We carve big foam shapes for boatyards, theme parks and pattern shops, and we install and look after the milling cells in their workshops ourselves. I want us to build our own robot arm for this, with a spindle on the end and a turntable for the block, about 60 sets a year. Arm, spindle and table together should cost us no more than €45,000 a set. The control cabinet is a separate job.

Blocks have a footprint of up to 700 x 750 mm and are 300 mm high. People load them by hand, so the table can't be higher than 800 mm. It has to turn endlessly, at 50 rpm or more. The arm must reach 1.8 m from its main upright axis to the wrist, and swing 160° to either side to get at the tool rack. It carries 60 kg including the spindle, with the centre of mass up to 150 mm in front of the tool flange and 100 mm off its axis. Make the flange ISO 9409-1-100-6-M8 so our other tools fit. Our cutters are 20 mm ball-nose, 220 mm long, good for 12,000 rpm, in ISO 30 holders, and they have to change without a person. The cutter tip should come back to the same spot within 0.5 mm.

The workshops give us 380 V three-phase, 15 kW at most, and air at 6 bar. Foam dust gets everywhere and the cells get hosed down, so the arm itself must be IP67. The whole set has to stay under 1.1 t, because we bring it in with a small crane and bolt it to the floor. When the drives trip with the cutter in a block, our fitter must be able to free one axis at a time without opening the machine.

## Design

**What the loads ask**

1. **Holding torque.** 60 kg is 589 N. Its centre can lie √(285² + 100²) = 302 mm from the wrist centre, so axes 4 and 5 must hold 178 N m, plus a little for the tilting housing. Axis 6 holds 589 N x 0.1 m = 59 N m. With the arm stretched level, the tool hangs 2.18 m from axis 2 and gives 1,280 N m. I estimate the links at 65 kg for the lower arm and 97 kg beyond it, which brings axis 2 to about 2,700 N m and axis 3 to about 1,060 N m.

2. **Cutting is light.** 4 kW at 12,000 rpm is 3.2 N m, or 320 N at the edge of a 20 mm cutter. Foam takes a fraction of that.

**Reach and layout**

3. **Six axes in series.** 175 mm forward to axis 2, a 900 mm lower arm and 976 mm to the wrist centre (960 along, 175 up) give 2,051 mm. A parallel linkage would move the elbow's motor and reducer down to the shoulder. That takes 32.5 kg x 9.81 x 0.9 m = 290 N m off axis 2, about a tenth, but costs extra bearings and range, and the drive chosen below has torque to spare. A balancer loses too, because the motor holds the arm without one.

4. **A 580 mm pedestal.** With the spindle upright and its tip on the table, the wrist is only 144 mm above the shoulder, so the arm works in the middle of its range. The column is 400 mm across with a 6.35 mm wall. Axis 2's peak of 7,500 N m bends it to about 10 MPa, so four ribs and wide plates are there for stiffness.

**Drives: few sizes for seven axes**

5. **Shared motors.** The cost target decides this. Axes 1 and 2 share a motor, as do 3 and 7, and 5 and 6. The ratios do the rest:

| Axis | Motor x ratio x efficiency | Needed |
|---|---|---|
| 2 | 28 x 159 x 0.82 = 3,650 N m | 2,700 |
| 3 | 12 x 156 x 0.82 = 1,535 N m | 1,060 |
| 4 | 3.5 x 60.8 x 0.95 = 202 N m | about 185 |
| 5 | 1.9 x 129.6 x 0.82 = 202 N m | about 185 |
| 6 | 1.9 x 67 x 0.82 = 104 N m | 59 |

   Axis 1 lifts nothing; its 1,600 N m rating goes into acceleration. Cycloidal reducers with built-in main bearings carry axes 1, 2, 3, 6 and 7, so those joints need no other bearings. On axis 5 a ball bearing also supports the tilt housing at the fork's second cheek. It slides on its trunnion, so that only the reducer locates the axis.

6. **Spur gears on axis 4.** The wrist's cables run along the forearm's centre, so the motor sits beside them and drives a hollow shaft through two gear stages. The cutter tip can stand 581 mm off this axis. The slow gears are cut with 0.09 mm of backlash at a radius of 85.5 mm, which would be 0.6 mm at the tip and miss the 0.5 mm target. Two eccentric bushes therefore set that mesh to 0.02 mm, and the sliding motor sets the fast one. Together they leave about 0.16 mm at the tip where the teeth are tightest; runout and the play of the layshaft's bearings add to it. The shaft runs in preloaded 7016 and 7018 bearings, 117 mm apart between centres.

**Cables for the swing**

7. **Two routes.** Motor cables and air rise through a 70 mm bore in axis 1 and stay mostly inside. The spindle's cables can't follow them through to the tool, because motor 6 fills the middle of the wrist. They run outside, where a fitter can replace them without opening a sealed housing. The motor cables twist 180° each way in about 0.5 m, so they must be bought for 360° a metre.

8. **A chain lying on its side in a tray** takes the swing. At -180° it still has about 7° of its inner run left. The tray floor narrows to a ledge behind the base, which leaves the connectors free and still carries the inner run.

**Stops**

9. **Axis 1 turns 364° between its stops**, so a fixed lug can't serve both ends. A lever falls to either side instead. On axis 2 the drive's peak plus the weight gives 10.2 kN m / 0.232 m = 44 kN, so the stops are M16 class 12.9 pins with a 30 mm steel shoulder in a polyurethane sleeve.

**Materials and processes at 60 a year**

10. **Iron low, aluminium high.** One kilogram at the wrist costs axis 2 about 18 N m; in the lower arm it costs about 4. Base, frame and lower arm are ductile iron. Elbow, nose, forearm tube and fork are A356. The small tilt housing is iron too.

11. **Sand casting for the housings.** Patterns pay back at this volume and die-casting tools don't. Milling the lower arm from solid would start with a 300 kg billet. Casting asks for 1.3° of draft, 3 mm of machining stock, walls of 8 mm in the lower arm and elbow and 14 mm in the base, and openings that carry the cores.

**Table, spindle and sealing**

12. **Table.** The elbow's motor with a 41:1 reducer runs at 2,460 of its 5,000 rpm when the table does 60. The top is 38 mm aluminium plate with seven T-slots.

13. **Spindle.** Bought: 4 kW, 24,000 rpm, ISO 30, with a pneumatic drawbar for unattended tool changes. The inverter, part of the separate cabinet, must hold this long cutter to 12,000 rpm.

14. **Water and dust.** Gaskets, O-rings, lip seals and grommets that close on each cable seal base, elbow and most of the wrist. The lower arm stays open and holds only sheathed cables and the air tube.

15. **Freeing an axis.** Six buttons under a membrane on the base's rear plate each release one brake. A seventh, on the stand, frees the table.

**Making**

- Castings: sand-cast, then milled; base, frame, lower arm and elbow housing are held on screws in tooling holes. The seats of reducer 2 and its motor are bored in one set-up.
- Pedestal and stand: cut plate, a rolled column and sawn posts, welded. Tops are faced and drilled after welding.
- Tray, brackets and clamps: laser-cut, then bent or rolled where needed.
- Gears: 16MnCr5, hobbed, case-hardened, flanks ground by a gear cutter.
- Shaft, trunnion and tool flange: turned from 42CrMo4.
- Bought: motors, reducers, bearings, seals, spindle, chain, connectors.

**Assembly and service**

1. Build axis 1 upside down: frame, reducer, base. Set it on the pedestal's two dowels.
2. Fit the connector plate, boards, motor 1, tray and chain.
3. Screw the input gears to motors 2, 3, 6 and 7 on the bench, so nothing is pressed on through a bearing.
4. Fit drive 2 and hang the lower arm on twelve M16 screws: eight in an open recess, four through a plugged opening.
5. Bolt on the elbow, then the forearm with its meshes already set, then the wrist.
6. Lift the base's board cover, pull in the harness and plug it in, fill the oil and reducer 3's grease, close the covers, and zero each of the arm's six joints with a two-pin gauge.
7. Fit the spindle and its hose, then the table.

**Check against the brief**

- 60 kg: met in holding torque on axes 2, 3 and 6, as tabled. Not shown on 4 and 5, whose margin of about 9% rests on a guessed housing weight. Seal friction comes out of that, so both sums are to be redone with weighed parts and both axes load-tested, as is the structure.
- Reach 1.8 m: met, 2,051 mm.
- Swing 160°: met, 180° each way.
- Table: met, 710 mm high with its carrier plate (limit 800), endless, 60 rpm (50 asked).
- Blocks: the footprint fits the 770 x 840 mm carrier plate. Only 175 mm of cutter is free below the nut, so deeper steep walls need a tilted spindle; to be tested.
- Flange and holders: met, six M8 on 100 mm and ISO 30. Cutter speed: open until the inverter is locked to the cutter's limit.
- Tool change without a person: the drawbar and its valve are there; the change at the rack is to be tested.
- 0.5 mm: to be tested. Axis 4's gears use at least 0.16 mm of it. The rest is 0.7 arcminutes of axis 1 at the table's centre, so the lost motion of all reducers, axis 1's included, must be added up before release.
- 380 V and 6 bar: to be tested. The spindle is wound for 380 V but the servo motors for 400 V, so their top speed needs checking, as does the drawbar at 6 bar.
- 15 kW: to be tested. The nameplates add up to 18 kW, so the cabinet must limit what runs together.
- IP67: to be tested on the arm. Axis 5's trunnion side has only its bearing's own seals and needs a lip seal, which isn't in the model yet. Spindle and table aren't sealed to it and still need covers for hosing down, but what sits in the open (motors 1 and 2, connectors, valve and lamp) is bought to that rating.
- Under 1.1 t: met at an estimated 990 kg, to be weighed.
- Crane and floor: not shown. The frame's lifting loop and the twelve M16 anchors have to be checked for their loads.
- Freeing an axis: met while the 24 V supply is live. Sling the arm before releasing axis 2 or 3, and support the spindle before releasing axis 4, 5 or 6.
- €45,000: not costed; quotes must settle it. Shared motors, sand castings and plain plate work serve it.

Limits that stay open:

- Axis 6 holds only 104 / 0.515 = 200 N sideways at the tip for long, and 87 N where the tool's weight takes its full 59 N m, so feeds must keep the cutting force below that. The force in foam is to be measured.
- Software must keep axis 2 under 95° to protect tray and chain, and limit the wrist to spare the hose. The cabinet's controller has yet to be given these limits.

The gravest weakness:

- The stops are sized for the drives' peak torque, with the bending of their pins still to be worked out, but don't absorb a runaway at full speed; I won't release the arm until axes 1 to 3 have stops that halt it at full speed with 60 kg on it. Until then this need is missed. At 175°/s and 2.18 m from axis 2, the 60 kg alone carry 1,330 J; over the sleeve's 5 mm that is 266 kN, six times the 44 kN that the pins are sized for. To be worked out for each axis: the energy of arm, load and drive, an absorber's stroke and force, the lugs and seats that bear it, and the swing that is left. Inspect or renew the stops after a crash. The model still has the stops that are only sized for the peak torque.

design.py (build123d, millimetres) builds the pieces and their assembly, and ends with product, the parts list, where each made piece names the folder of its shop programs. Its other words: bodies: what moves as one, the first standing still; joins: how the copies of a body hold; joints: a tree, each at 0 in the pose drawn; stops: copies that meet at the end of a range; couples: gears, screws, belts and cables; followers: pushed along until they touch; cables: drawn only; order: each copy with the way it comes from, and how far; show: about six seconds of the product at work; stands: false if it is held, hung or bolted down; mounted: what a wall, door or bench holds; yearly: how many are made in a year; spec: the ratings, loads, sizes and flows of such a product; drives: what moves each axis; tools: tool points with their payload. Part 1 of 6:

FILE: design.py
"""Foam-milling robot: six-axis arm on a pedestal, milling spindle, cable tray and turntable."""

import functools
import math
from bisect import bisect
from itertools import accumulate
from types import SimpleNamespace as Sizes

from build123d import *


# ---------------------------------------------------------------- axes and pose
FOOT_Z = 580  # top of the pedestal
SHOULDER_X, SHOULDER_Z = 175, 495  # axis 2 from the middle of the foot
SHOULDER = (SHOULDER_X, SHOULDER_Z)
ARM_LENGTH = 900  # axis 2 to axis 3
FOREARM_Z, WRIST_X = 175, 960  # axis 4 and the wrist centre from axis 3
FLANGE_X = 135  # wrist centre to tool flange
TABLE_X, TABLE_Z = 1725, 704
Q1, Q2, Q3, Q4, Q5, Q6 = 100, 35.5, -0.3, 18, -44, -13  # angles from the zero pose

# ---------------------------------------------------------------- stock and shop
GAUGE_14, GAUGE_11, PLATE_5, PLATE_6, PLATE_10 = 1.9, 3.04, 4.76, 6.35, 9.53
PLATE_13, PLATE_16, PLATE_19, PLATE_25, PLATE_38 = 12.7, 15.88, 19.05, 25.4, 38.1
STOCK = 3  # machining stock on castings
DRAFT = math.tan(math.radians(1.3))
PITCH = {3: 0.5, 4: 0.7, 5: 0.8, 6: 1, 8: 1.25, 10: 1.5, 12: 1.75, 16: 2}
CORE_DRILL = {3: 2.5, 4: 3.3, 5: 4.2, 6: 5, 8: 6.8, 10: 8.5, 12: 10.2, 16: 14}
CLEAR = {3: 3.4, 4: 4.5, 5: 5.5, 6: 6.6, 8: 9, 10: 11, 12: 13.5, 16: 17.5}
HEAD = {3: 5.5, 4: 7, 5: 8.5, 6: 10, 8: 13, 10: 16, 12: 18, 16: 24}  # ISO 4762
COUNTERBORE = {4: 8, 5: 10, 6: 11, 8: 15, 10: 18, 12: 20, 16: 26}
KEY_AF = {3: 2.5, 4: 3, 5: 4, 6: 5, 8: 6, 10: 8, 12: 10, 16: 14}
PILOT_PLAY = 0.04  # comes off every spigot that centres a motor, reducer, gear or shaft
HOUSING_PLAY = 0.1  # comes off those of the adapter cups and the forearm tube, which only place a finished drive in a milled bore
MOTOR_SLIDE = 0.6  # the bores of motors 1 and 4 are this much wider than their spigots: each slides until its pinion meshes with GEAR_PLAY at the tightest tooth
GEAR_PLAY = 0.02  # backlash as set; the teeth are cut with more
FACING = 1.5  # comes off the tops of pedestal and stand after welding
WASHER = {8: (8.4, 16, 1.6), 10: (10.5, 20, 2)}  # ISO 7089, hardened to 300 HV
GAUGE_D, GAUGE_DEPTH = 4, 7  # a reamed hole on each side of each joint: a two-pin gauge drops into both at the zero pose only
JOURNAL_PRESS, SEAT_PRESS = 0.02, 0.02  # interference of a bearing on its ground shaft and in its bored seat
ROLLER_PRESS = 0.01  # of the small roller bearings on the layshaft, k5
JOURNAL_SLIP = 0.01  # play of an inner ring that slides
SHRINK_PRESS = 0.08  # of the large bearings in the aluminium nose, which is heated to take them
DIAMOND_PRESS = 0.03  # of the diamond dowel's shank, r6
RUN_PLAY = 0.1
X, Y, Z = Vector(1, 0, 0), Vector(0, 1, 0), Vector(0, 0, 1)


def polar(radius, angle, centre=(0, 0)):
    return centre[0] + radius * math.cos(math.radians(angle)), centre[1] + radius * math.sin(math.radians(angle))


def bolt_circle(d, count, first=0.0, centre=(0, 0)):
    return [polar(d / 2, first + 360 * k / count, centre) for k in range(count)]


def corners(u, v, centre=(0, 0)):
    return [(centre[0] + i * u, centre[1] + j * v) for i in (-1, 1) for j in (-1, 1)]


def on_x(x, points):
    return [Vector(x, y, z) for y, z in points]


def on_y(y, points):
    return [Vector(x, y, z) for x, z in points]


def on_z(z, points):
    return [Vector(x, y, z) for x, y in points]


def swung(at, angle):
    """A point (x, z), turned about y."""
    return polar(math.hypot(*at), math.degrees(math.atan2(at[1], at[0])) - angle)


def backlash(module):
    return round(0.06 * module, 2)


def centres(module, teeth):
    """The distance of two gears once their mesh is set."""
    return module * sum(teeth) / 2 - (backlash(module) - GEAR_PLAY) / (2 * math.tan(math.radians(20)))


def facing(origin, way):
    """The plane through origin that looks along way."""
    return Plane(origin, Y if abs(way.X) > 0.9 else X, way)


# Servo motors: shaft along +z from the flange at z = 0, sockets on the +y side; a wrist motor has flying leads from a flat outlet there.
MOTOR_LARGE = Sizes(side=156, length=372, flange=16, pilot=100, pcd=180, m=10, notch=27, shaft=28, reach=55, key=8, sockets=(255, 295), socket=(26, 22), ribs=270)
MOTOR_MEDIUM = Sizes(side=126, length=245, flange=12, pilot=110, pcd=145, m=8, notch=21, shaft=24, reach=40, key=8, sockets=(185,), socket=(20, 22), ribs=0)
MOTOR_SMALL = Sizes(side=80, length=170, flange=10, pilot=60, pcd=90, m=5, notch=14, shaft=16, reach=31, key=0, sockets=(115, 140), socket=(16, 12), ribs=0)
MOTOR_WRIST = Sizes(side=64, length=112, flange=6, pilot=50, pcd=74, m=4, notch=10.5, shaft=11, reach=32, key=4, sockets=(34,), socket=(22, 10), ribs=0)
PLUG_REACH, PLUG_SLANT = 60, 35  # of the angled plugs on a large motor
MOTORS = dict(large=MOTOR_LARGE, medium=MOTOR_MEDIUM, small=MOTOR_SMALL, wrist=MOTOR_WRIST)
CENTRE_HOLES = dict(large=(10, 22), medium=(8, 19), wrist=(4, 10))  # DIN 332-D in the end of each keyed shaft: thread and its depth
# where stator, brake, rear bearing and resolver lie, as shares of a motor's length
STATOR_SPAN, BRAKE_SPAN, SHIELD_SPAN, RESOLVER_SPAN = (0.6, 0.13), (0.79, 0.65), (0.84, 0.8), (0.94, 0.86)
STATOR_D, ROTOR_D = 0.82, 0.48  # as shares of its side
# Cycloidal reducers: output face at z = 0, the rest behind it. flange: its front and back from that face.
SHOULDER_BOLTS = [polar(102, middle + 16 * k) for middle in (90, 212, 328) for k in (-1.5, -0.5, 0.5, 1.5)]
ELBOW_BOLTS = [polar(r, middle + step * k) for r, middle, step in ((64, 38, 17), (64, 142, 17), (46, 270, 24)) for k in (-1.5, -0.5, 0.5, 1.5)]
REDUCER_2 = Sizes(output=245, body=284, flange_d=330, front=8, flange=(26, 51), length=125, pcd=308, count=16, m=12, bolts=SHOULDER_BOLTS, bolt=16, input=46)
REDUCER_3 = Sizes(output=152, body=176, flange_d=232, front=8, flange=(24, 42), length=104, pcd=212, count=16, m=8, bolts=ELBOW_BOLTS, bolt=10, input=38)
REDUCER_7 = Sizes(**{**vars(REDUCER_3), "length": 80})
REDUCER_5 = Sizes(output=90, body=106, flange_d=130, front=7, flange=(24, 36), length=41, pcd=118, count=16, m=5, bolts=bolt_circle(68, 6, 30), bolt=8, input=30)
REDUCER_6 = Sizes(output=74, body=90, flange_d=118, front=7, flange=(21, 33), length=59, pcd=105, count=8, m=5, bolts=bolt_circle(50, 8), bolt=6, input=22)
REDUCERS = {2: REDUCER_2, 3: REDUCER_3, 5: REDUCER_5, 6: REDUCER_6, 7: REDUCER_7}
RATIO_1, RATIO_2, RATIO_3, RATIO_5, RATIO_6, RATIO_7 = 34.86, 159, 156, 81, 67, 41
# Reducers 2, 3, 6 and 7 come with a separate input gear, which slides over the key of its motor; a screw in the centre hole draws it against the end of the shaft.
DRAW_SCREWS, DRAW_ENGAGED, INPUT_LEAD = {2: 90, 3: 70, 6: 16, 7: 45}, 2, 0.8  # lengths; diameters of thread in the shaft; lead-in of tip and bore
# O-rings, bore and cord: in a groove of a motor's flange, and round a reducer's body
MOTOR_RINGS, CASE_RINGS = dict(large=(116, 2.5), medium=(116, 2.5), small=(66, 2.5)), {1: (319, 3), 2: (279, 3), 3: (171, 3), 7: (171, 3)}
RING_GROOVE = (1.35, 0.8)  # width and depth, as shares of the cord
RECESS = 4  # depth of the pilot recess for a reducer's output

# ---------------------------------------------------------------- ranges and end stops
RANGES = {1: (-180, 180), 2: (-90, 150), 3: (-180, 75), 4: (-400, 400), 5: (-120, 120), 6: (-400, 400)}  # from the zero pose
OVERRUN = 2  # axes 1 to 3 meet their buffers this far beyond their ranges
STOPS = {n: (RANGES[n][0] - OVERRUN, RANGES[n][1] + OVERRUN) for n in (1, 2, 3)}
BUFFER_D, BUFFER_LENGTH, BUFFER_CHAMFER, BUFFER_STUD = 40, 23, 1.5, 16
BUFFER_THREAD, BUFFER_SHOULDER = 16, 30  # the pin's steel shoulder fills the sleeve and is drawn down on its seat
BUFFER_1_R, BUFFER_2, BUFFERS_3 = 215, (-60, 224), [(76, -165), (-76, -165)]  # under the frame; on the lower arm, from axis 2 and from axis 3
STOP_LUG_Y = -152  # face of the lugs on frame, elbow and nose

# ---------------------------------------------------------------- the strands of the harness and of the spindle's supply: diameter, and place in the bundle
WRIST_STRANDS = {"power 5": (6, (-0.5, 2.4)), "resolver 5": (5, (0.6, -4.2)), "power 6": (6, (-7.5, 4)), "resolver 6": (5, (-5.2, -2.3))}
ELBOW_STRANDS = {**WRIST_STRANDS, "power 3": (9, (0.8, 11)), "resolver 3": (5, (-0.2, -12.6)), "power 4": (6, (7.5, -10)), "resolver 4": (5, (-8.8, -9.1))}
ARM_STRANDS = {**ELBOW_STRANDS, "air": (12, (9.5, 0)), "lamp": (4, (-12.6, -4.3))}
LOOP_STRANDS = {**ARM_STRANDS, "earth": (4, (-13.2, 0.9))}
BASE_STRANDS = {**LOOP_STRANDS, "power 1": (9, (-9.5, 15.5)), "resolver 1": (5, (-16, 8.5)), "power 2": (9, (11.5, 13.5)), "resolver 2": (5, (18.5, 7.5))}
SUPPLY_STRANDS = {"spindle": (18, (9.3, 3)), "sensors": (18, (-9.3, 3)), "valve": (10, (0, -8.5))}
VALVE_STRANDS = {**SUPPLY_STRANDS, "air": (12, (12, -12.3))}
BUNDLES = dict(base=BASE_STRANDS, loop=LOOP_STRANDS, arm=ARM_STRANDS, elbow=ELBOW_STRANDS, supply=SUPPLY_STRANDS, valve=VALVE_STRANDS)
# clamps on studs: outside diameter, reach, and the turn of the bundle in them but for the supply's
CLAMPS = dict(base=(52, 54, 180), loop=(38, 70, 0), arm=(37, 22, 200), supply=(45, 85, 0))
CLAMP_WIDTH, CLAMP_STUD = 20, 8
INSERT_TURNS = dict(base=0, elbow=-70)  # of the bundles in the sealing inserts of frame and elbow
# each socket has its own size or key, so no plug fits another: thread, and angle of the key
SOCKETS = {"Round socket": (20, 0), "Motor socket": (20, 80), "Resolver socket": (20, 160), "Spindle socket": (32, 0), "Sensor socket": (32, 120), "Valve socket": (20, 240)}
NUTS_AF = {20: 26, 32: 41, 40: 46}

# ---------------------------------------------------------------- pedestal and tray
FLOOR_PLATE_D, TOP_PLATE_D, COLUMN_D, PEDESTAL_HOLE_D = 900, 760, 400, 340
TOP_THICK = PLATE_25 - FACING
TOP_TOOLING = [polar(220, side * a) for side in (1, -1) for a in (15, 75, 135)]  # holes that hold the plate on the machine, all outside the base's room
BOTTOM_COVER_D = PEDESTAL_HOLE_D + 20
COLUMN_HEIGHT = FOOT_Z - PLATE_16 - TOP_THICK
RIB_FOOT_R, RIB_TOP_R = 440, 340
ANCHORS = bolt_circle(820, 8, 22.5)
RIB_SOCKETS = [((340, 280 + 55 * k), thread) for k, thread in enumerate((32, 32, 20))]  # spindle, sensors, valve
TRAY_Z, TRAY_INNER_R, TRAY_OUTER_R, TRAY_LEDGE_R = 200, 387, 743, 470  # heights from the foot
TRAY_SPAN = 148  # of each half, from the front of the base
TRAY_WALL_TOP, TRAY_RIM = 285, (165, 260)
SLOT_RADII, SLOT_WIDTH, SLOT_PITCH, SLOT_SPAN = (485, 590, 685), 44, 37, 24
BRACKET_ANGLES = (22, 112, -22, -112)
BRACKET_FOOT_R, BRACKET_TOP_R, BRACKET_BEND, BRACKET_LEG = (295, 358), (537, 637), 8, 30  # screws
BRACKET_SCREW_OFFSET = PLATE_6 + BRACKET_BEND + BRACKET_LEG - 13
CHAIN_WIDTH, CHAIN_HEIGHT, CHAIN_PITCH = 44, 80, 62
CHAIN_OUTER_R, CHAIN_INNER_R = 714, 411
CHAIN_START, CHAIN_TURN, CHAIN_END = 43, -35, 150  # angles about axis 1
TURN_R = (CHAIN_OUTER_R - CHAIN_INNER_R) / 2
CHAIN_ARCS = [((0, 0), CHAIN_OUTER_R, CHAIN_START, CHAIN_TURN), (polar(CHAIN_INNER_R + TURN_R, CHAIN_TURN), TURN_R, CHAIN_TURN, CHAIN_TURN - 180), ((0, 0), CHAIN_INNER_R, CHAIN_TURN, CHAIN_END)]
CHAIN_END_SCREWS = [polar(CHAIN_INNER_R, CHAIN_END - a) for a in (2, 6)]
SADDLE_ANGLE, SADDLE_R = 179, 416  # where the chain driver clamps the cables before they cross the wall
ANCHOR_ANGLE, ANCHOR_SCREWS = 45.5, [(CHAIN_OUTER_R - 11, 0), (CHAIN_OUTER_R + 7, 0)]

# ---------------------------------------------------------------- base
FOOT_HOLES, FOOT_PAD, FOOT_THICK = corners(205, 205), 102, 32  # foot 512 x 676
FOOT_DOWELS, FOOT_TOOLING, DECK_TOOLING = [(235, 175), (235, -175)], corners(172, 238), [polar(112, a) for a in (60, 140, 220, 300)]
BASE_R, BASE_TOP, BASE_WALL, BASE_DECK = 205, 140, 14, 38
BOX_REAR, BOX_HALF = -416, 128
HATCH_X, HATCH = -305, (124, 176)
HATCH_SCREWS = [(HATCH_X + x, y) for x in (-74, 74) for y in (-100, 0, 100)]
PANEL_Z, PANEL_WINDOW = 70, (204, 90)
PANEL_SCREWS = [(y, PANEL_Z + z) for y in (-108, 0, 108) for z in (-54, 54)]
GASKET = 1.5
SQUEEZED_GASKET = 0.85 * GASKET
POWER_SOCKET, SIGNAL_SOCKET, AIR_SOCKET, EARTH_SCREW = (-30, 50), (64, 52), (84, 92), (90, 35)  # y, z on the connector plate
POWER_FLANGE, POWER_CUT_OUT, POWER_SOCKET_SCREWS = (140, 43), (112, 36), corners(65, 16, POWER_SOCKET)  # bulkhead housing of size 24B
BASE_CLAMP = Vector(-186, 0, 96)
BUTTON_Z, BUTTON_PITCH = 96, 20
BUTTONS = [BUTTON_PITCH * (k - 2.5) for k in range(6)]
BRAKE_BOARD, BRAKE_BOARD_HOLES, BRAKE_SOCKET_Y = (128, 34), corners(30, 12), -12
MEASURING_BOARD, MEASURING_BOARD_HOLES = (100, 140), corners(45, 65)
RESOLVER_SOCKETS, BUS_SOCKET = [(x, y) for y in (56, 42) for x in (-26, 0, 26)], (0, -58)
CELL_AT = (35, -27)  # holder of a CR123A
BOARD_THICK, STANDOFF, FOIL = 1.6, 12, 0.2
STANDOFF_HOLE = 4.2
BRAKE_SOCKET_PINS = [(3.96 * (k - 4), BRAKE_SOCKET_Y) for k in range(9)]  # JST VH
BOARD_SOCKET, BRAKE_SOCKET = (20, 7, 9), (36, 9, 16)  # with their plugs
EARTH_WASHER, EARTH_LUG, EARTH_BARREL = 0.6, 0.8, (-9, 0, 12)  # thicknesses, and the mouth of the lug

# ---------------------------------------------------------------- axis 1
CARRIER_Z, CARRIER_D, CARRIER_HEIGHT, CARRIER_BOLTS = BASE_TOP - RECESS, 260, 100, bolt_circle(200, 9)
CASE_1_D, CASE_1_FLANGE, FRAME_Z = 324, 25, 215
SLEEVE_D, SLEEVE_BORE, SLEEVE_TOP, SLEEVE_SCREWS = 116, 90, 247, bolt_circle(130, 6)
CABLE_TUBE_D, CABLE_TUBE_BORE, CABLE_TUBE_Z = 80, 70, (122, 320)
TUBE_RING, TUBE_RECESS = (90, 2.5), 6  # O-ring on the tube's collar, and the recess for both
CARRIER_SEAT = BASE_TOP - BASE_DECK + 2
MODULE_1, PINION_1_TEETH, GEAR_1_TEETH, GEAR_1_FACE = 2, 43, 157, 22
MOTOR_1_ANGLE, MOTOR_1_Z = 190, 327
MOTOR_1_AT = polar(centres(MODULE_1, (PINION_1_TEETH, GEAR_1_TEETH)), MOTOR_1_ANGLE)
PINION_1_LENGTH, PINION_1_Z, PINION_1_HUB = 71, SLEEVE_TOP - 1, 48
PINION_1_SCREW = Vector(0, PINION_1_HUB / 2, 50)
CASE_1_SPAN, RACE_1, CASE_1_RING_Z = (150, 232), (180, 205), 224
GAUGE_1_ANGLE, DRAIN_1_WAY = 110, X.rotate(Axis.Z, 70)
DRAIN_1 = DRAIN_1_WAY * CASE_1_D / 2 + Z * (CASE_1_SPAN[0] + 10)
# The axis turns more than once round between its stops, so its buffer meets a lever that falls to either side.
LEVER_X, LEVER_Z, LEVER_LENGTH, LEVER_HUB, LEVER_TIP, LEVER_PIN = 205, 90, 112, 20, 11, 20
LEVER_TOUCH = (BUFFER_1_R * math.sin(math.radians(OVERRUN)) + BUFFER_D / 2, FRAME_Z - BUFFER_LENGTH + BUFFER_CHAMFER - LEVER_Z)  # the buffer's edge at the stop, from the lever's pin
LEVER_TAPER = math.degrees(math.asin((LEVER_HUB - LEVER_TIP) / LEVER_LENGTH))
LEVER_LEAN = math.degrees(math.atan2(*LEVER_TOUCH) + math.asin(LEVER_HUB / math.hypot(*LEVER_TOUCH))) - LEVER_TAPER

# ---------------------------------------------------------------- frame
DECK_R, DECK_LEDGE, DECK_TOP = 190, 285, 320
FRAME_CEILING, PINION_1_FLOOR = 304, 242
FRAME_BOLT_R = 176
FRAME_BOLTS = bolt_circle(2 * FRAME_BOLT_R, 9, 10)
FRAME_TOOLING = [polar(FRAME_BOLT_R, a) for a in (30, 70, 150, 270)]
DRIVER_ANGLES = (114, 126)
DRIVER_SCREWS = [polar(FRAME_BOLT_R, a) for a in DRIVER_ANGLES]
DRIVER_Z = 292
DRUM_R, DRUM_FRONT, DRUM_FLOOR, DRUM_BACK, MOTOR_2_Y = 178, -135, -55, -40, -20
DRUM_PLUG, DRUM_DRAIN = polar(129, 70, SHOULDER), polar(138, 270, SHOULDER)
DECK_PLUG, DECK_PLUG_Z = polar(130, 100), 309
LEVEL_WAY, SUPPLY_WAY, SUPPLY_RISE = X.rotate(Axis.Z, 280), X.rotate(Axis.Z, 262), 18
LEVEL_PLUG, SUPPLY_CLAMP = LEVEL_WAY * DECK_R + Z * 252, SUPPLY_WAY * DECK_R + Z * 272
NECK_D, NECK_BORE, NECK_TOP = 104, CABLE_TUBE_D + 6, 346  # holds the grommet over the cable tube
SHOULDER_Y = DRUM_FRONT - REDUCER_2.flange[1]  # output face of reducer 2
WEB = [(-105, 280), (-102, 460), (-80, 512), (62, 630), (175, 495), (325, 410), (268, 300), (150, 250), (100, 280)]
WEB_Y = (-122, -32)
WEB_POCKET = [(92, 282), (150, 266), (257, 311), (285, 368), (232, 342), (175, 332), (128, 339), (92, 353)]
HARNESS_D = 44  # bore of the lower arm's grommets
HARNESS_CLAMP, HARNESS_CLAMP_LEAN = Vector(70, -30, 605), 35
LIFTING_LOOP = [(-49, 500), (-49, 660), (120, 668), (120, 500)]

# ---------------------------------------------------------------- lower arm: z from axis 2 to axis 3
ARM_PARTING, ARM_INNER, ARM_WALL = 205, 158, 8  # distances toward -y
ARM_PLANE = Plane((0, 0, 0), Z, -Y)
# along the arm, half width, outer face
ARM_ROWS = [(-135, 135, 270), (20, 135, 272), (100, 130, 277), (190, 123, 281), (290, 118, 283), (520, 109, 283), (690, 102, 272), (800, 98, 256), (885, 96, 241), (996, 96, 234)]
HUB_2_Y, HUB_2_SEAT, HUB_2_RIM, HUB_2_RELIEF_R = SHOULDER_Y + RECESS, -214, -238, 195
HUB_3_Y, HUB_3_SEAT, HUB_3_RIM = -162, -203, -218
ELBOW_Y = HUB_3_Y - RECESS  # output face of reducer 3
HUB_2_GROOVE, HUB_3_GROOVE = (82, 122), (50, 83)  # screw recess, inner and outer radius
SHOULDER_OVAL, ELBOW_OVAL = (95, 124, 50), (ARM_LENGTH - 41, 88, 44)  # z, width, height
ARM_SLOT = (400, 42, 250)
ARM_WINDOWS, ARM_WINDOW = (490, 690), (72, 100)  # in the inner face
ARM_BOSSES, ARM_BOSS_Y = corners(71, 131, (0, 411)), -286
CLAMP_BOSSES = [(-39, 229), (39, 229), (-34, 754), (-34, 716)]
DAMPER_Z, DAMPER_Y, DAMPER_PAD_X = 348, -196, 119
DAMPER_SCREWS = [(DAMPER_Y, DAMPER_Z + z) for z in (-26, 26)]
HUB_TOOLING = [(0, -102), (0, ARM_LENGTH + 64)]  # holes that hold the casting on the machine
GATE_PAD_Z = ARM_ROWS[0][0]
# the harness lies flat on the inner face before it enters, where it passes motor 1 by 5 mm
ARM_CLAMP, ARM_CLAMP_LEAN, ARM_EARTH, ARM_PAD_Y = (16, 296), 22, (66, 345), -ARM_INNER - 1
HARNESS_IN, HARNESS_OUT, HARNESS_HOLE = polar(46, 180 - ARM_CLAMP_LEAN, ARM_CLAMP), 765, 50
ARM_BUFFERS = [BUFFER_2, *((x, z + ARM_LENGTH) for x, z in BUFFERS_3)]
BUFFER_BOSSES, BUFFER_BOSS_DEPTH = (60, 36, 36), 30  # behind them; the first runs into the wall along the step, the others into the side walls
PLUG_THICK, PLUG_GRIP, SHOULDER_PLUG_Y, ELBOW_PLUG_Y = 6, 0.4, -266, -233
CLAMP_SPAN, CLAMP_GAP = 76, 17  # the bars, whose edges are rounded in the tumbler, squeeze the 18 mm cables by 1
ARM_TIES = {316: [(18, (-8, -310)), (18, (-22, -298)), (10, (0, -297))], 616: [(18, (-30, -300.5)), (18, (-2, -296)), (10, (14, -292))]}  # z: diameter and place of each cable
CLAMP_SCREWS = [(-CLAMP_SPAN / 2, 0), (CLAMP_SPAN / 2, 0)]
LOWER_CLAMP_AT, UPPER_CLAMP_AT, UPPER_CLAMP_TURN = (0, 184), (8, 738), -40

# ---------------------------------------------------------------- elbow: x along the forearm from axis 3
ELBOW_REAR, ELBOW_FRONT, ELBOW_NEAR, ELBOW_FAR, ELBOW_PARTING = -126, 132, -100, 160, 30
ELBOW_REAR_SECTION, ELBOW_MID_SECTION, ELBOW_FRONT_SECTION = (14, 312), (22, 316), (48, 304)  # bottom, top
ELBOW_WALL, ELBOW_CORNER, ELBOW_CHAMFER = 8, 30, 48
ELBOW_LIP = 30  # width of the flanges at both ends
COVER_WALL, COVER_SEAT = 6, 12
BARREL_R, BARREL_NEAR, BARREL_FAR = 120, -114, 172
CUP_D, CUP_FLANGE, CUP_FLOOR = 188, 10, 22  # motor adapter
CUP_DEPTH = {n: REDUCERS[n].length - REDUCERS[n].flange[1] + 4 for n in (3, 7)}
CUP_PLUGS = [(76, 0), (-76, 0)]  # grease in and out
MOTOR_3_Y = BARREL_NEAR - CUP_FLANGE + CUP_DEPTH[3] + CUP_FLOOR
DOME_SCREWS, DOME_HEIGHT = bolt_circle(216, 6, 30), 92
REAR_COVER_SCREWS = [(-78, 290), (100, 294), (143, 160), (138, 38), (-78, 38)]
# depth behind the rim, near and far inset, bottom, top
REAR_COVER_ROWS = [(24, 5, 52, 308), (47, 18, 94, 293), (61, 46, 126, 256), (67, 84, 152, 218)]
NOSE_SCREWS = [(-74, 277), (10, 288), (100, 285), (144, 150), (134, 76), (30, 64), (-74, 76)]
NOSE_DOWELS = [(55, 288), (85, 66)]
NOSE_PLUGS, NOSE_SUMP = [(128, 176), (95, 97)], (82, 130)  # filler and drain
# sunk holes that hold the housing on the machine, under its covers
ELBOW_TOOLING, BARREL_TOOLING = [(-83, 205), (-30, 290), (144, 210), (58, 74)], bolt_circle(210, 4, 45)
ELBOW_BOSSES = [(60, 215), (95, 140)]  # on the far side
FOOTING_Y = ARM_PAD_Y + BUFFER_LENGTH + 4  # the stop lug's footing ends just short of the buffers
FOOTING_PAD = (60, ELBOW_FRONT), (-110, -80), (95, 185)  # behind it, between barrel and front flange
GEAR_PLATE = 16
NOSE_REAR = ELBOW_FRONT + GEAR_PLATE
GEAR_ROOM_FRONT, GEAR_CASE_FRONT, NOSE_SEAT, NOSE_FRONT, NOSE_R = 196, 212, 185, 364, 94
(ENTRY_X, ENTRY_Z), ENTRY_HOLE = polar(BARREL_R, -25), 44  # where the harness enters the barrel
HARNESS_ENTRY, ENTRY_WAY = Vector(ENTRY_X, ELBOW_PARTING, ENTRY_Z), X.rotate(Axis.Y, 33)
LAMP_SCREW, LAMP_D, LAMP_Z, LAMP_FOOT = (122, 231), 24, (244, 305, 323), 4
# axis 4 gearing and bearings
# At the peak of 450 N m the slow teeth bear 360 MPa at the root and 1270 on the flank, and the front roller bearing a third of its static rating.
FAST_TEETH, MODULE_4_FAST, FAST_GEAR_X = (17, 136), 0.8, (149, 163)
SLOW_TEETH, MODULE_4_SLOW, SLOW_GEAR_X, SLOW_SHIFT = (15, 114), 1.5, (164, 194), 0.4
LAYSHAFT_ANGLE, MOTOR_4_ANGLE = 20, 268
LAYSHAFT_AT = polar(centres(MODULE_4_SLOW, SLOW_TEETH), LAYSHAFT_ANGLE, (0, FOREARM_Z))
MOTOR_4_AT = polar(centres(MODULE_4_FAST, FAST_TEETH), MOTOR_4_ANGLE, LAYSHAFT_AT)
BUSH_D, BUSH_THROW, BUSH_PRESS = 45, 0.3, 0.04  # two eccentric bushes carry the layshaft, and set the slow mesh by 0.2 of backlash each way
BUSH_AT = polar(BUSH_THROW, LAYSHAFT_ANGLE - 90, LAYSHAFT_AT)
LAYSHAFT_SEAT_D, LAYSHAFT_KEY = 17, 5
SHAFT_REAR = GEAR_ROOM_FRONT
GEAR_4_SEAT = SHAFT_REAR - 19
LAYSHAFT_FLOAT, SHIM = 0.3, 1  # end play between the flanges of the roller bearings; shim that sets the preload of the forearm's bearings
BEARING_NJ202, BEARING_7016, BEARING_7018, BEARING_61909 = (15, 35, 11), (80, 125, 22), (90, 140, 24), (45, 68, 12)
FRONT_BEARING_X, SHAFT_FLANGE_X, SHAFT_FLANGE_D, SHAFT_BORE, SHAFT_PILOT = 312, 350, 145, 46, 52
SEAL_TUBE, SEAL_GEAR, SEAL_NOSE = (CABLE_TUBE_D, 100, 10), (55, 70, 8), (SHAFT_FLANGE_D, 170, 12)
SHAFT_SCREWS, GEAR_4_CIRCLE = bolt_circle(122, 8, 22.5), bolt_circle(68, 12)
VALVE_PLATE_Y, VALVE_PLATE_SCREWS = -104, [(-92, 162), (117, 268)]
VALVE_PLATE = [(-106, 415, 8), (-106, 143, 8), (-11, 143, 20), (44, 176, 20), (132, 254, 20), (132, 360), (96, 423)]
VALVE_AT, VALVE, VALVE_SCREWS = (15, 240), (52, 108, 27), [(32, 280), (-2, 215)]
VALVE_HOLES = [(-16, -2), (-16, -22), (17, -6)]
AIR_INLET = Vector(VALVE_AT[0] - VALVE[0] / 2 - 20, VALVE_AT[1] + 28, VALVE[2] / 2)
COUPLING_AT, COUPLING = (-82, 272), (22, 50, VALVE[2])  # joins the second orange cable to a thin one for the hose
COUPLING_SCREWS = [(COUPLING_AT[0], COUPLING_AT[1] + z) for z in (-10, 10)]
HOSE_D, GLAND_THREAD, GLAND_BORE, GLAND_LENGTH, GLAND_LEG, GLAND_HEIGHT = 45, 40, 32, 15, [(90, 56)], 28

# ---------------------------------------------------------------- forearm tube: x from axis 3; wrist: x from the wrist centre
TUBE_REAR, TUBE_R, TUBE_WALL = NOSE_FRONT + 2, 61, 8
FORK_REAR, FORK_HALF, FORK_HEIGHT, FORK_GAP, FORK_NOSE = -188, 100, 85, 64, 12
TUBE_FRONT = WRIST_X + FORK_REAR
WRIST_SCREWS, WRIST_SEAT, WRIST_PILOT, WRIST_DOWEL = corners(74, 60), 22, 112, (0, -70)
SCALLOP_D, SCALLOP_LENGTH = 100, 40
TILT_R, TILT_HALF, TILT_NOSE_R, TILT_FRONT = 76, 61, 60, 82
TILT_RECESS = 3
REDUCER_5_Y = TILT_HALF - TILT_RECESS
REDUCER_5_SEAT = REDUCER_5_Y + REDUCER_5.flange[0]
MOTOR_5_WINDOW = MOTOR_WRIST.side + 8
MOTOR_6_WALL = 12
REDUCER_5_BOLT_SEAT = -32
INPUT_5_STUB, INPUT_5_BEARING = 14, 42
MOTOR_5_X, MOTOR_5_Y, MOTOR_5_SCREWS = -135, 88, corners(20, 42)
TRUNNION_Y, TRUNNION_PILOT, TRUNNION_FLANGE, TRUNNION_SCREWS = -84, 60, 8, bolt_circle(76, 4, 45)
TRUNNION_FLOAT, TRUNNION_GAP = 0.4, 1  # play of its pilot, and room between its shoulder and the bearing
LEAD_GROOVE = (26, 7.5)  # beside each wrist motor
CONNECTOR_X, CONNECTOR, CONNECTOR_SCREWS = -75, (26, 52, 20), [(-75, -32), (-75, 32)]  # under the near cover
PULLEY_TEETH, BELT_PITCH, BELT_WIDTH, PULLEY_Y = (20, 32), 5, 12, 104  # HTD 5M
PULLEY_R = [teeth * BELT_PITCH / math.tau - 0.57 for teeth in PULLEY_TEETH]
PULLEY_BORES, PULLEY_WIDTH = (MOTOR_WRIST.shaft, INPUT_5_STUB), BELT_WIDTH + 4
WRIST_COVER_SCREWS = [polar(74, a) for a in (0, 72, -72)] + [(-86, 52), (-86, -52)]
WRIST_COVER_SEAT = 10
WRIST_COVER_BOSS, WRIST_COVER_WEBS = 18, (0, 72, -72, 90, -90)  # each boss runs this way into the wall
# ISO 9409-1-100-6-M8
ISO_FLANGE_D, ISO_RECESS, ISO_SCREWS, ISO_DOWEL = 125, 63, bolt_circle(100, 6, 0), (0, 50)
REDUCER_6_X = TILT_FRONT + REDUCER_6.flange[1]
TOOL_FLANGE_SEAT = FLANGE_X - 12.5

# ---------------------------------------------------------------- spindle: x from the tool flange, z up the spindle
ADAPTER_THICK, ADAPTER_HALF, ADAPTER_Z = 45, 70, (-240, 100)
ADAPTER_SEAT, SPINDLE_SEAT, ADAPTER_SPIGOT = 25, 16, 5
SPINDLE_X, SPINDLE_HALF, SPINDLE_FRONT = 135, 72, 205
SPINDLE_Z, HOOD_TOP, SPINDLE_NOSE_Z, TIP_Z = (-215, 75), 182, -268, -515
SPINDLE_AXIS = (SPINDLE_X, 0, 0)
SPINDLE_SHAFT_D, GAUGE_Z = 56, SPINDLE_NOSE_Z - 4
SPINDLE_BOX = ((SPINDLE_FRONT, 242), (-204, -14))
SPINDLE_PLUGS = [(224, -24), (224, 0)]
SPINDLE_SCREWS = [(y, z) for y in (-50, 50) for z in (-178, -143, -108)]
SPINDLE_DOWELS = [(0, -170), (0, 62)]  # in a hole and a slot of the spindle
SPINDLE_RPM, CUTTER_RPM = 24000, 12000
HOSE_BRACKET_SCREWS = [(-22, 128), (22, 128)]
HOSE_BRACKET_EDGE, HOSE_BRACKET_LEGS, HOSE_BRACKET_GLAND = ((36, 222), (-36, 222)), [(-25, 44), (84, 172)], 138
HOSE_BRACKET_BEND = 12
ISO30_GAUGE, ISO30_LENGTH, ER32_NUT, CUTTER_D, CUTTER_LENGTH = 31.75, 48, 50, 20, 220  # ISO 30 taper 7:24, ER32 collet nut
NUT_Z, COLLET_THREAD = (-340, -315), 40
COLLET_CONE = [(16, NUT_Z[0] + 9), (16 - 33 * math.tan(math.radians(8)), NUT_Z[0] + 42)]

# ---------------------------------------------------------------- turntable: z from its top
TABLE_SIDE, TABLE_CORNER = 900, 155
T_SLOTS, T_SLOT = [110 * k for k in range(-3, 4)], (10, 17.5, 10, 7)  # DIN 650: neck, head, neck depth, head depth
TABLE_SCREWS, HUB_D, HUB_THICK, HUB_SKIRT = corners(90, 55), 290, 25, 34
HUB_SEAT = -11
TABLE_SEAT = -15
REDUCER_7_Z = -PLATE_38 - HUB_THICK + RECESS
STAND_TOP = REDUCER_7_Z - REDUCER_7.flange[1] - CUP_FLANGE
STAND_HEIGHT = TABLE_Z + STAND_TOP + FACING - PLATE_19 - PLATE_13
STAND_TOOLING = corners(150, 150)  # holes that hold the plate on the machine
POST_D, POST_TOP, STAND_LEAN = 44.45, 255, 5
POST_FOOT = POST_TOP + STAND_HEIGHT * math.tan(math.radians(STAND_LEAN))
POST_LEAN = math.degrees(math.atan(math.sqrt(2) * math.tan(math.radians(STAND_LEAN))))
POST_LENGTH, POST_WALL = STAND_HEIGHT / math.cos(math.radians(POST_LEAN)), 3
STAND_ANCHORS, STAND_SOCKETS = corners(385, 385), [(x, 110) for x in (-25, 25, -95)]  # motor, resolver, brake button
DOOR_Z, DOOR_WINDOW, DOOR = 330, (300, 360), (336, 380)  # in the rear panel, for motor 7
DOOR_SCREWS = [(x, DOOR_Z + z) for x in (-159, 159) for z in (-170, 0, 170)]
CARRIER_PLATE, CARRIER_CENTRE, CARRIER_SCREWS = (770, 840), (15, -42), corners(280, 220)
BLOCK_X = (-355, 385)
# y, then heights: left edge, left bolster, seat, right bolster, right edge
BLOCK_ROWS = [(-456, 165, 160, 150, 162, 152), (-330, 170, 168, 160, 170, 165), (-200, 195, 185, 145, 190, 185), (-60, 250, 215, 192, 235, 215),
              (80, 272, 245, 205, 268, 250), (200, 275, 255, 225, 290, 275), (320, 275, 262, 245, 300, 285)]
BLOCK_BACK = (370, 335)


# ================================================================ features
CUTS = []  # the machined features of the piece that is being built


def piece(build):
    """Builds a piece once, and keeps its machined features with it as .cuts."""

    @functools.wraps(build)
    @functools.cache
    def built(*sizes):
        first = len(CUTS)
        part = build(*sizes)
        part.cuts = CUTS[first:]
        del CUTS[first:]
        return part

    return built


def spun(profile, origin=(0, 0, 0), way=Z):
    """The solid of a profile of (radius, height) about way."""
    plane = facing(origin, way)
    outline = Wire.make_polygon([plane.from_local_coords((r, 0, h)) for r, h in profile])
    return Solid.revolve(Face(outline), 360, Axis(origin, way))


def rod(d, start, end, origin=(0, 0, 0), way=Z, end_d=None):
    return spun([(0, start), (d / 2, start), ((end_d or d) / 2, end), (0, end)], origin, way)


def slab(x, y, z):
    return Solid.make_box(x[1] - x[0], y[1] - y[0], z[1] - z[0], Plane((x[0], y[0], z[0])))


def outline(points, radius=0.0):
    """A flat face on a polygon; a third number at a corner is its radius."""
    face = Face(Wire.make_polygon([p[:2] for p in points]))
    face = face if face.normal_at().Z > 0 else -face
    for p in points:
        if r := (p[2] if len(p) > 2 else radius):
            face = face.fillet_2d(r, [face.vertices().sort_by_distance((*p[:2], 0))[0]])
    return face


def oblong(width, height, radius, centre=(0, 0)):
    u, v = width / 2, height / 2
    return outline([(centre[0] + i * u, centre[1] + j * v) for i, j in ((-1, -1), (1, -1), (1, 1), (-1, 1))], radius)


def oval(width, height, centre=(0, 0)):
    return Face(Wire([Edge.make_ellipse(width / 2, height / 2, Plane((*centre, 0)))]))


def at_x(x, face):
    return facing((x, 0, 0), X) * face


def at_y(y, face):
    return facing((0, y, 0), -Y) * face


def at_z(z, face):
    return Pos(0, 0, z) * face


def prism(face, along):
    return Solid.extrude(face, along)


def lofted(faces, ruled=False):
    return Solid.make_loft([f.outer_wire() for f in faces], ruled)


def cut(*solids):
    add(list(solids), mode=Mode.SUBTRACT, clean=False)


def faced(centre, way, width, height, stock=STOCK):
    """Face-mills the stock off a rectangle."""
    CUTS.append(Sizes(kind="face", at=Vector(centre), way=way, size=(width, height), stock=stock))
    cut(prism(facing(centre, way) * Face.make_rect(width, height), way * (stock + 5)))


def bored(centre, way, d, depth, lead=0.8, island=0.0, above=0.0, through=False):
    """A round seat, depth below centre, with a lead-in; above: metal that stands over its mouth."""
    CUTS.append(Sizes(kind="bore", at=Vector(centre), way=way, d=d, depth=depth, lead=lead, island=island, above=above, through=through))
    mouth = [(d / 2, -lead), (d / 2 + lead, 0)] if lead else [(d / 2, above)]
    cut(spun([(island / 2, -depth), (d / 2, -depth), *mouth, (island / 2, mouth[-1][1])], centre, way))


def led_in(centre, way, d, lead=0.8):
    """The lead-in of a bore that is cut from its other end."""
    CUTS.append(Sizes(kind="lead", at=Vector(centre), way=way, d=d, lead=lead))
    cut(rod(d, -lead, 0, centre, way, end_d=d + 2 * lead))


def pocketed(face, way, depth):
    """Mills out a face's outline from floor to depth above it."""
    CUTS.append(Sizes(kind="pocket", face=face, way=way, depth=depth))
    cut(prism(face, way * depth))


def contoured(face, depth):
    """A plate that is milled all round, from the face up."""
    CUTS.append(Sizes(kind="contour", face=face, way=Z, depth=depth))
    add(prism(face, Z * depth))


def drilled(points, way, d, depth):
    CUTS.append(Sizes(kind="drill", points=points, way=way, d=d, depth=depth))
    cut(*(rod(d, -depth, 0, p, way) for p in points))


def counterbored(seats, way, m, grip, above, washer=False):
    """Clearance holes for cap screws, with a flat seat for each head or washer."""
    d = WASHER[m][1] + 1 if washer else COUNTERBORE[m]
    CUTS.append(Sizes(kind="spot", points=seats, way=way, d=d, above=above))
    cut(*(rod(d, 0, above, p, way) for p in seats))
    drilled(seats, way, CLEAR[m], grip)


def countersunk(points, m, thick):
    """For ISO 10642 screws, through a plate on z = 0."""
    head, r = round(2.25 * m, 1), CLEAR[m] / 2
    CUTS.append(Sizes(kind="countersink", points=on_z(thick, points), way=Z, d=CLEAR[m], depth=thick, head=head))
    cut(*(spun([(0, 0), (r, 0), (r, thick + r - head / 2), (head / 2, thick), (0, thick)], (*p, 0)) for p in points))


def tapped(points, way, m, depth, through=False, drill_point=140):
    CUTS.append(Sizes(kind="tap", points=points, way=way, m=m, depth=depth, through=through))
    core, deep = CORE_DRILL[m] / 2, depth + 2 * PITCH[m]
    point = [(0, -depth)] if through else [(core, -depth), (core, -deep), (0, -deep - core / math.tan(math.radians(drill_point / 2)))]
    cut(*(spun([(0, 0), (m / 2, 0), (m / 2, -depth), *point], p, way) for p in points))


def reamed(points, way, d, depth, through=False):
    CUTS.append(Sizes(kind="ream", points=points, way=way, d=d, depth=depth, through=through))
    core = (d - 0.2 if d <= 13 else d - 0.5) / 2
    point = [(0, -depth)] if through else [(core, -depth), (core, -depth - 1), (0, -depth - 1 - 0.36 * core)]
    cut(*(spun([(0, 0), (d / 2, 0), (d / 2, -depth), *point], p, way) for p in points))


def tooling_holes(points, way, depth):
    """Through holes for the screws that hold a casting on the machine."""
    CUTS.append(Sizes(kind="tooling", points=points, way=way, d=CORE_DRILL[8], depth=depth))
    cut(*(rod(CORE_DRILL[8], -depth, 0, p, way) for p in points))


def sunk_heads(points, way, stock=STOCK):
    """Room for the heads of those screws below a face that is yet to be milled."""
    r, depth = COUNTERBORE[8] / 2, stock + 5
    CUTS.append(Sizes(kind="sink", points=points, way=way, d=2 * r, depth=depth))
    cut(*(spun([(0, 0), (r, 0), (r, -depth), (0, -depth - 0.6 * r)], p, way) for p in points))


def gauge_hole(at, way):
    mouth, r = Vector(at) + way * 2, GAUGE_D / 2
    CUTS.append(Sizes(kind="ream", points=[mouth], way=way, d=GAUGE_D, depth=GAUGE_DEPTH, through=False))
    cut(spun([(0, 0), (r, 0), (r, -GAUGE_DEPTH - 2), (0, -GAUGE_DEPTH - 2 - 0.6 * r)], mouth, way))

def stepped(steps, lead, inward=1):
    """A lathe profile from (diameter, from, to) steps, with a chamfer on each outside corner."""
    points = []
    for k, (d, start, end) in enumerate(steps):
        r, proud = d / 2, lambda j: not 0 <= j < len(steps) or inward * (d - steps[j][0]) > 2 * lead
        points += [(r - inward * lead, start), (r, start + lead)] if proud(k - 1) else [(r, start)]
        points += [(r, end - lead), (r - inward * lead, end)] if proud(k + 1) else [(r, end)]
    return points


def turned(outside, inside=(), lead=0.5):
    """A turned body about z."""
    outer = stepped(outside, lead)
    inner = stepped(inside, lead, -1) if inside else [(0, outside[0][1]), (0, outside[-1][2])]
    CUTS.append(Sizes(kind="turn", outside=outside, inside=inside, lead=lead))
    add(spun(outer + inner[::-1]))


def tip_d(module, teeth, shift=0.0):
    return module * (teeth + 2 + 2 * shift)


def toothed(module, teeth, start, end, shift=0.0):
    """Cuts involute teeth, 20 degrees, into a blank about z; a tooth lies on +x."""
    # the flanks are ground after hardening by a gear cutter, as this shop has no machine for it; their stock is left out
    CUTS.append(Sizes(kind="hob", module=module, teeth=teeth, shift=shift, start=start, end=end, backlash=backlash(module)))
    pitch_r, angle = module * teeth / 2, math.radians(20)
    base_r, root_r, tip_r = pitch_r * math.cos(angle), pitch_r + (shift - 1.25) * module, pitch_r + (shift + 1.1) * module
    involute = lambda r: math.tan(a := math.acos(min(base_r / r, 1))) - a
    half_gap = lambda r: math.degrees((module * (math.pi - 4 * shift * math.tan(angle)) + backlash(module)) / (4 * pitch_r) - involute(pitch_r) + involute(r))
    low_r = max(base_r, root_r + 0.3 * module)
    edges, last, first = [], None, None
    for k in range(teeth):
        gap = 360 * (k + 0.5) / teeth
        left, right = ([Vector(*polar(r, gap + side * half_gap(r))) for r in (low_r, (low_r + tip_r) / 2, tip_r)] for side in (-1, 1))
        foot = [Vector(*polar(root_r, gap + side * 0.55 * half_gap(low_r))) for side in (-1, 1)]
        edges += [Edge.make_line(last, left[2])] if last else []
        edges += [Edge.make_three_point_arc(*left[::-1]), *Wire.make_polygon([left[0], *foot, right[0]], close=False).edges(), Edge.make_three_point_arc(*right)]
        last, first = right[2], first or left[2]
    rim = Face(Wire.make_circle(tip_r + module), [Wire([*edges, Edge.make_line(last, first)])])
    cut(prism(at_z(start, rim), Z * (end - start)))


def keyway(bore_d, width, start, end):
    """A broached keyway to DIN 6885 on +x."""
    reach = bore_d / 2 + {4: 1.8, 5: 2.3, 8: 3.3}[width]
    CUTS.append(Sizes(kind="broach", width=width, reach=reach, start=start, end=end))
    cut(slab((0, reach), (-width / 2, width / 2), (start, end)))


def disc(d, centre=(0, 0)):
    return Face(Wire.make_circle(d / 2, Plane((*centre, 0))))


def blank(face, thick, openings=()):
    """A flat piece cut from sheet, on z = 0."""
    face = face.cut(*openings).faces()[0] if openings else face
    CUTS.append(Sizes(kind="blank", face=face, thick=thick))
    add(prism(face, Z * thick))


def flange_planes(start, end, thick, radius, legs):
    """For each (angle, length) of a flange on the edge from start to end: the plane of its underside, x along it and y along the edge."""
    edge = (Vector(*end) - Vector(*start)).normalized()
    plane, planes = Plane(Vector(*start), edge.cross(Z), Z), []
    for angle, length in legs:
        pivot = Axis(plane.from_local_coords((0, 0, thick + radius if angle > 0 else -radius)), -plane.y_dir)
        bent = Plane(Location(pivot.position) * Location((0, 0, 0), pivot.direction, angle) * Location(-pivot.position) * plane.location)
        planes.append((plane, pivot, bent))
        plane = Plane(bent.from_local_coords((length, 0, 0)), bent.x_dir, bent.z_dir)
    return planes


def flange(start, end, thick, radius, legs, holes=()):
    """Bends legs of (angle, length) up from the blank's edge, which runs counterclockwise; holes of (leg, along it, along the edge, d)."""
    CUTS.append(Sizes(kind="flange", start=start, end=end, radius=radius, legs=legs, holes=holes))
    width = math.dist(start, end)
    for k, ((plane, pivot, bent), (angle, length)) in enumerate(zip(flange_planes(start, end, thick, radius, legs), legs)):
        section = Face(Wire.make_polygon([plane.from_local_coords(p) for p in ((0, 0, 0), (0, width, 0), (0, width, thick), (0, 0, thick))]))
        add(Solid.revolve(section, abs(angle), pivot if angle > 0 else Axis(pivot.position, -pivot.direction)))
        tip = 4 if k == len(legs) - 1 else 0
        leg = outline([(0, 0), (length, 0, tip), (length, width, tip), (0, width)])
        openings = [disc(d, (u, v)) for j, u, v, d in holes if j == k]
        add(prism(bent * (leg.cut(*openings).faces()[0] if openings else leg), bent.z_dir * thick))


def sector(inner_r, outer_r, start, end):
    arc = lambda r, *angles: Edge.make_three_point_arc(*(polar(r, a) for a in angles))
    middle = (start + end) / 2
    return Face(Wire([Edge.make_line(polar(inner_r, start), polar(outer_r, start)), arc(outer_r, start, middle, end),
                      Edge.make_line(polar(outer_r, end), polar(inner_r, end)), arc(inner_r, end, middle, start)]))


def arc_slot(radius, width, start, end):
    middle, cap = (start + end) / 2, lambda a, side: polar(width / 2, a + side * 90, polar(radius, a))
    arcs = [[polar(radius + width / 2, a) for a in (start, middle, end)], [polar(radius + width / 2, end), cap(end, 1), polar(radius - width / 2, end)],
            [polar(radius - width / 2, a) for a in (end, middle, start)], [polar(radius - width / 2, start), cap(start, -1), polar(radius + width / 2, start)]]
    return Face(Wire([Edge.make_three_point_arc(*a) for a in arcs]))


def rolled(inner_r, thick, angle, height):
    """A strip rolled about z, from +x."""
    CUTS.append(Sizes(kind="roll", radius=inner_r, thick=thick, angle=angle, height=height))
    add(prism(sector(inner_r, inner_r + thick, 0, angle), Z * height))


# ================================================================ sculpted bodies
def section(x, half, low, high, mid, powers):
    """The outline across X at x: two superellipse halves that lean in from the parting at mid."""
    edges = []
    for rise_to, power in zip((high - mid, low - mid), powers):
        lean = min(1.6 * DRAFT * abs(rise_to), 0.6 * half)
        turns = [k * math.pi / 400 for k in range(401)]
        rise = [abs(math.sin(t)) ** (2 / power) if 0 < k < 400 else 0 for k, t in enumerate(turns)]
        fine = [Vector(x, (half - lean * r) * math.copysign(abs(math.cos(t)) ** (2 / power), math.cos(t)), mid + rise_to * r) for t, r in zip(turns, rise)]
        run = [0, *accumulate((b - a).length for a, b in zip(fine, fine[1:]))]
        spots = [(bisect(run, s := run[-1] * k / 16) - 1, s) for k in range(1, 16)]
        points = [fine[0], *(fine[i] + (fine[i + 1] - fine[i]) * ((s - run[i]) / (run[i + 1] - run[i])) for i, s in spots), fine[-1]]
        ways = [Vector(0, -lean, way * rise_to).normalized() * (run[-1] / 16) for way in (1, -1)]
        edges.append(Edge.make_spline(points, ways, parameters=list(range(17)), scale=False))
    return Wire(edges)


def between(rows, x):
    """The row at x, on a smooth curve through rows that never overshoots them."""
    rates = [[(v - u) / (b[0] - a[0]) for u, v in zip(a, b)] for a, b in zip(rows, rows[1:])]
    slopes = [rates[0], *([2 * p * q / (p + q) if p * q > 0 else 0 for p, q in zip(a, b)] for a, b in zip(rates, rates[1:])), rates[-1]]
    k = min(max(bisect([r[0] for r in rows], x) - 1, 0), len(rows) - 2)
    h = rows[k + 1][0] - rows[k][0]
    t = (x - rows[k][0]) / h
    return [(1 + 2 * t) * (1 - t) ** 2 * a + t * (1 - t) ** 2 * h * p + t * t * (3 - 2 * t) * b + t * t * (t - 1) * h * q
            for a, b, p, q in zip(rows[k], rows[k + 1], slopes[k], slopes[k + 1])]


def crowned(near, far, parting, bottom, top, radius, chamfer=0.0):
    """A housing's section across x: top and bottom fall away from the parting for draft; chamfer is on the far top corner."""
    near_drop, far_drop = (parting - near) * DRAFT, (far - parting) * DRAFT
    far_top = [(far, top - far_drop - chamfer, radius), (far - chamfer, top - far_drop + chamfer * DRAFT, radius)] if chamfer else [(far, top - far_drop, radius)]
    return outline([(near, bottom + near_drop, radius), (parting, bottom), (far, bottom + far_drop, radius), *far_top, (parting, top), (near, top - near_drop, radius)])


def keg(radius, near, parting, far, centre=(0, 0)):
    """A barrel about y, widest at the parting."""
    widest = radius + max(parting - near, far - parting) * DRAFT
    return spun([(0, near), (radius, near), (widest, parting), (radius, far), (0, far)], (centre[0], 0, centre[1]), Y)


# ================================================================ pedestal and tray
@piece
def make_floor_plate():
    with BuildPart() as plate:
        blank(disc(FLOOR_PLATE_D), PLATE_16, [disc(PEDESTAL_HOLE_D), *(disc(20, p) for p in ANCHORS)])
    return plate.part


@piece
def make_column():
    with BuildPart() as column:
        rolled(COLUMN_D / 2 - PLATE_6, PLATE_6, 359.7, COLUMN_HEIGHT)
    return column.part


def pedestal_rib(openings):
    with BuildPart() as rib:
        side = outline([(COLUMN_D / 2, 0), (RIB_FOOT_R, 0), (RIB_FOOT_R, 70, 40), (RIB_TOP_R, COLUMN_HEIGHT), (COLUMN_D / 2, COLUMN_HEIGHT)])
        blank(side, PLATE_10, [oblong(44, 110, 21, (280, 270)), *openings])
    return rib.part


@piece
def make_pedestal_rib():
    return pedestal_rib([])


@piece
def make_socket_rib():
    return pedestal_rib([disc(thread + 0.2, p) for p, thread in RIB_SOCKETS])


def bracket_screws(radii):
    """Where the tray brackets' screws lie, seen from above."""
    return [polar(r, a) for a in BRACKET_ANGLES for r in radii]


@piece
def make_top_plate():
    """Faced flat after welding; its tongue closes the base's connector box from below."""
    with BuildPart() as plate:
        blank(disc(TOP_PLATE_D).fuse(oblong(200, 2 * BOX_HALF, 8, (BOX_REAR + 100, 0))).clean().faces()[0], PLATE_25, [disc(PEDESTAL_HOLE_D)])
        sunk_heads(on_z(PLATE_25, TOP_TOOLING), Z, FACING)
        tooling_holes(on_z(PLATE_25, TOP_TOOLING), Z, PLATE_25)
        faced((0, 0, TOP_THICK), Z, -2 * BOX_REAR + 4, TOP_PLATE_D + 4, FACING)
        tapped(on_z(TOP_THICK, FOOT_HOLES), Z, 16, TOP_THICK, through=True)
        tapped(on_z(TOP_THICK, bracket_screws(BRACKET_FOOT_R)), Z, 8, TOP_THICK, through=True)
        reamed(on_z(TOP_THICK, FOOT_DOWELS), Z, 12, TOP_THICK, through=True)
    return plate.part


@piece
def make_bottom_cover():
    """Seal-welded under the top plate's hole, it shuts the base's room from below."""
    with BuildPart() as cover:
        blank(disc(BOTTOM_COVER_D), PLATE_10)
    return cover.part


@piece
def make_tray_bracket():
    """An upright gusset; its foot is screwed to the pedestal and its top flange carries the tray."""
    low, high = PLATE_6 + BRACKET_BEND, TRAY_Z - GAUGE_11 - PLATE_6 - BRACKET_BEND
    foot, top = (BRACKET_FOOT_R[0] - 18, BRACKET_FOOT_R[1] + 18), (TRAY_INNER_R + 15, BRACKET_TOP_R[1] + 45)
    with BuildPart() as bracket:
        blank(outline([(foot[0], low), (foot[1], low), (foot[1], low + 22, 6), (top[1], high - 28, 6), (top[1], high), (top[0], high), (top[0], high - 22, 6), (foot[0], low + 60, 6)]), PLATE_6)
        flange((foot[0], low), (foot[1], low), PLATE_6, BRACKET_BEND, [(90, BRACKET_LEG)], [(0, BRACKET_LEG - 13, r - foot[0], CLEAR[8]) for r in BRACKET_FOOT_R])
        flange((top[1], high), (top[0], high), PLATE_6, BRACKET_BEND, [(90, BRACKET_LEG)])
        tapped([Vector(r, TRAY_Z - GAUGE_11, BRACKET_SCREW_OFFSET) for r in BRACKET_TOP_R], Y, 4, PLATE_6, through=True)
    return bracket.part


def tray_floor(side):
    """One half; its screws are sunk, so that the chain slides over them."""
    span = lambda start, end: sorted((side * start, side * end))
    slots = [arc_slot(r, SLOT_WIDTH, *span((k + 0.5) * SLOT_PITCH - SLOT_SPAN / 2, (k + 0.5) * SLOT_PITCH + SLOT_SPAN / 2)) for r in SLOT_RADII for k in range(4)]
    anchor = [disc(CLEAR[5], polar(r, ANCHOR_ANGLE + Q1)) for r, _ in ANCHOR_SCREWS if side > 0]
    with BuildPart() as floor:
        blank(sector(TRAY_INNER_R, TRAY_OUTER_R, *span(0, 180)), GAUGE_11, [sector(TRAY_LEDGE_R, TRAY_OUTER_R + 20, *span(TRAY_SPAN, 190)), *slots, *anchor])
        countersunk([p for p in bracket_screws(BRACKET_TOP_R) if side * p[1] > 0], 4, GAUGE_11)
    return floor.part


@piece
def make_left_tray_floor():
    return tray_floor(1)


@piece
def make_right_tray_floor():
    return tray_floor(-1)


@piece
def make_tray_wall():
    with BuildPart() as wall:
        rolled(TRAY_INNER_R - GAUGE_14, GAUGE_14, 180, TRAY_WALL_TOP - TRAY_Z + GAUGE_11)
    return wall.part


@piece
def make_tray_rim():
    with BuildPart() as rim:
        rolled(TRAY_OUTER_R, GAUGE_14, TRAY_SPAN, TRAY_RIM[1] - TRAY_RIM[0])
    return rim.part


@piece
def make_chain_anchor():
    """The angle at the chain's fixed end; x runs out from axis 1."""
    edge, half = TRAY_OUTER_R - 11, 28
    with BuildPart() as anchor:
        blank(outline([(edge - 46, -half, 4), (edge, -half), (edge, half), (edge - 46, half, 4)]), PLATE_5, [disc(CLEAR[5], p) for p in ANCHOR_SCREWS])
        flange((edge, -half), (edge, half), PLATE_5, 5, [(90, 94)])
    return anchor.part


def saddle_screws():
    return [polar(SADDLE_R + x, SADDLE_ANGLE) for x, _ in CLAMP_SCREWS]
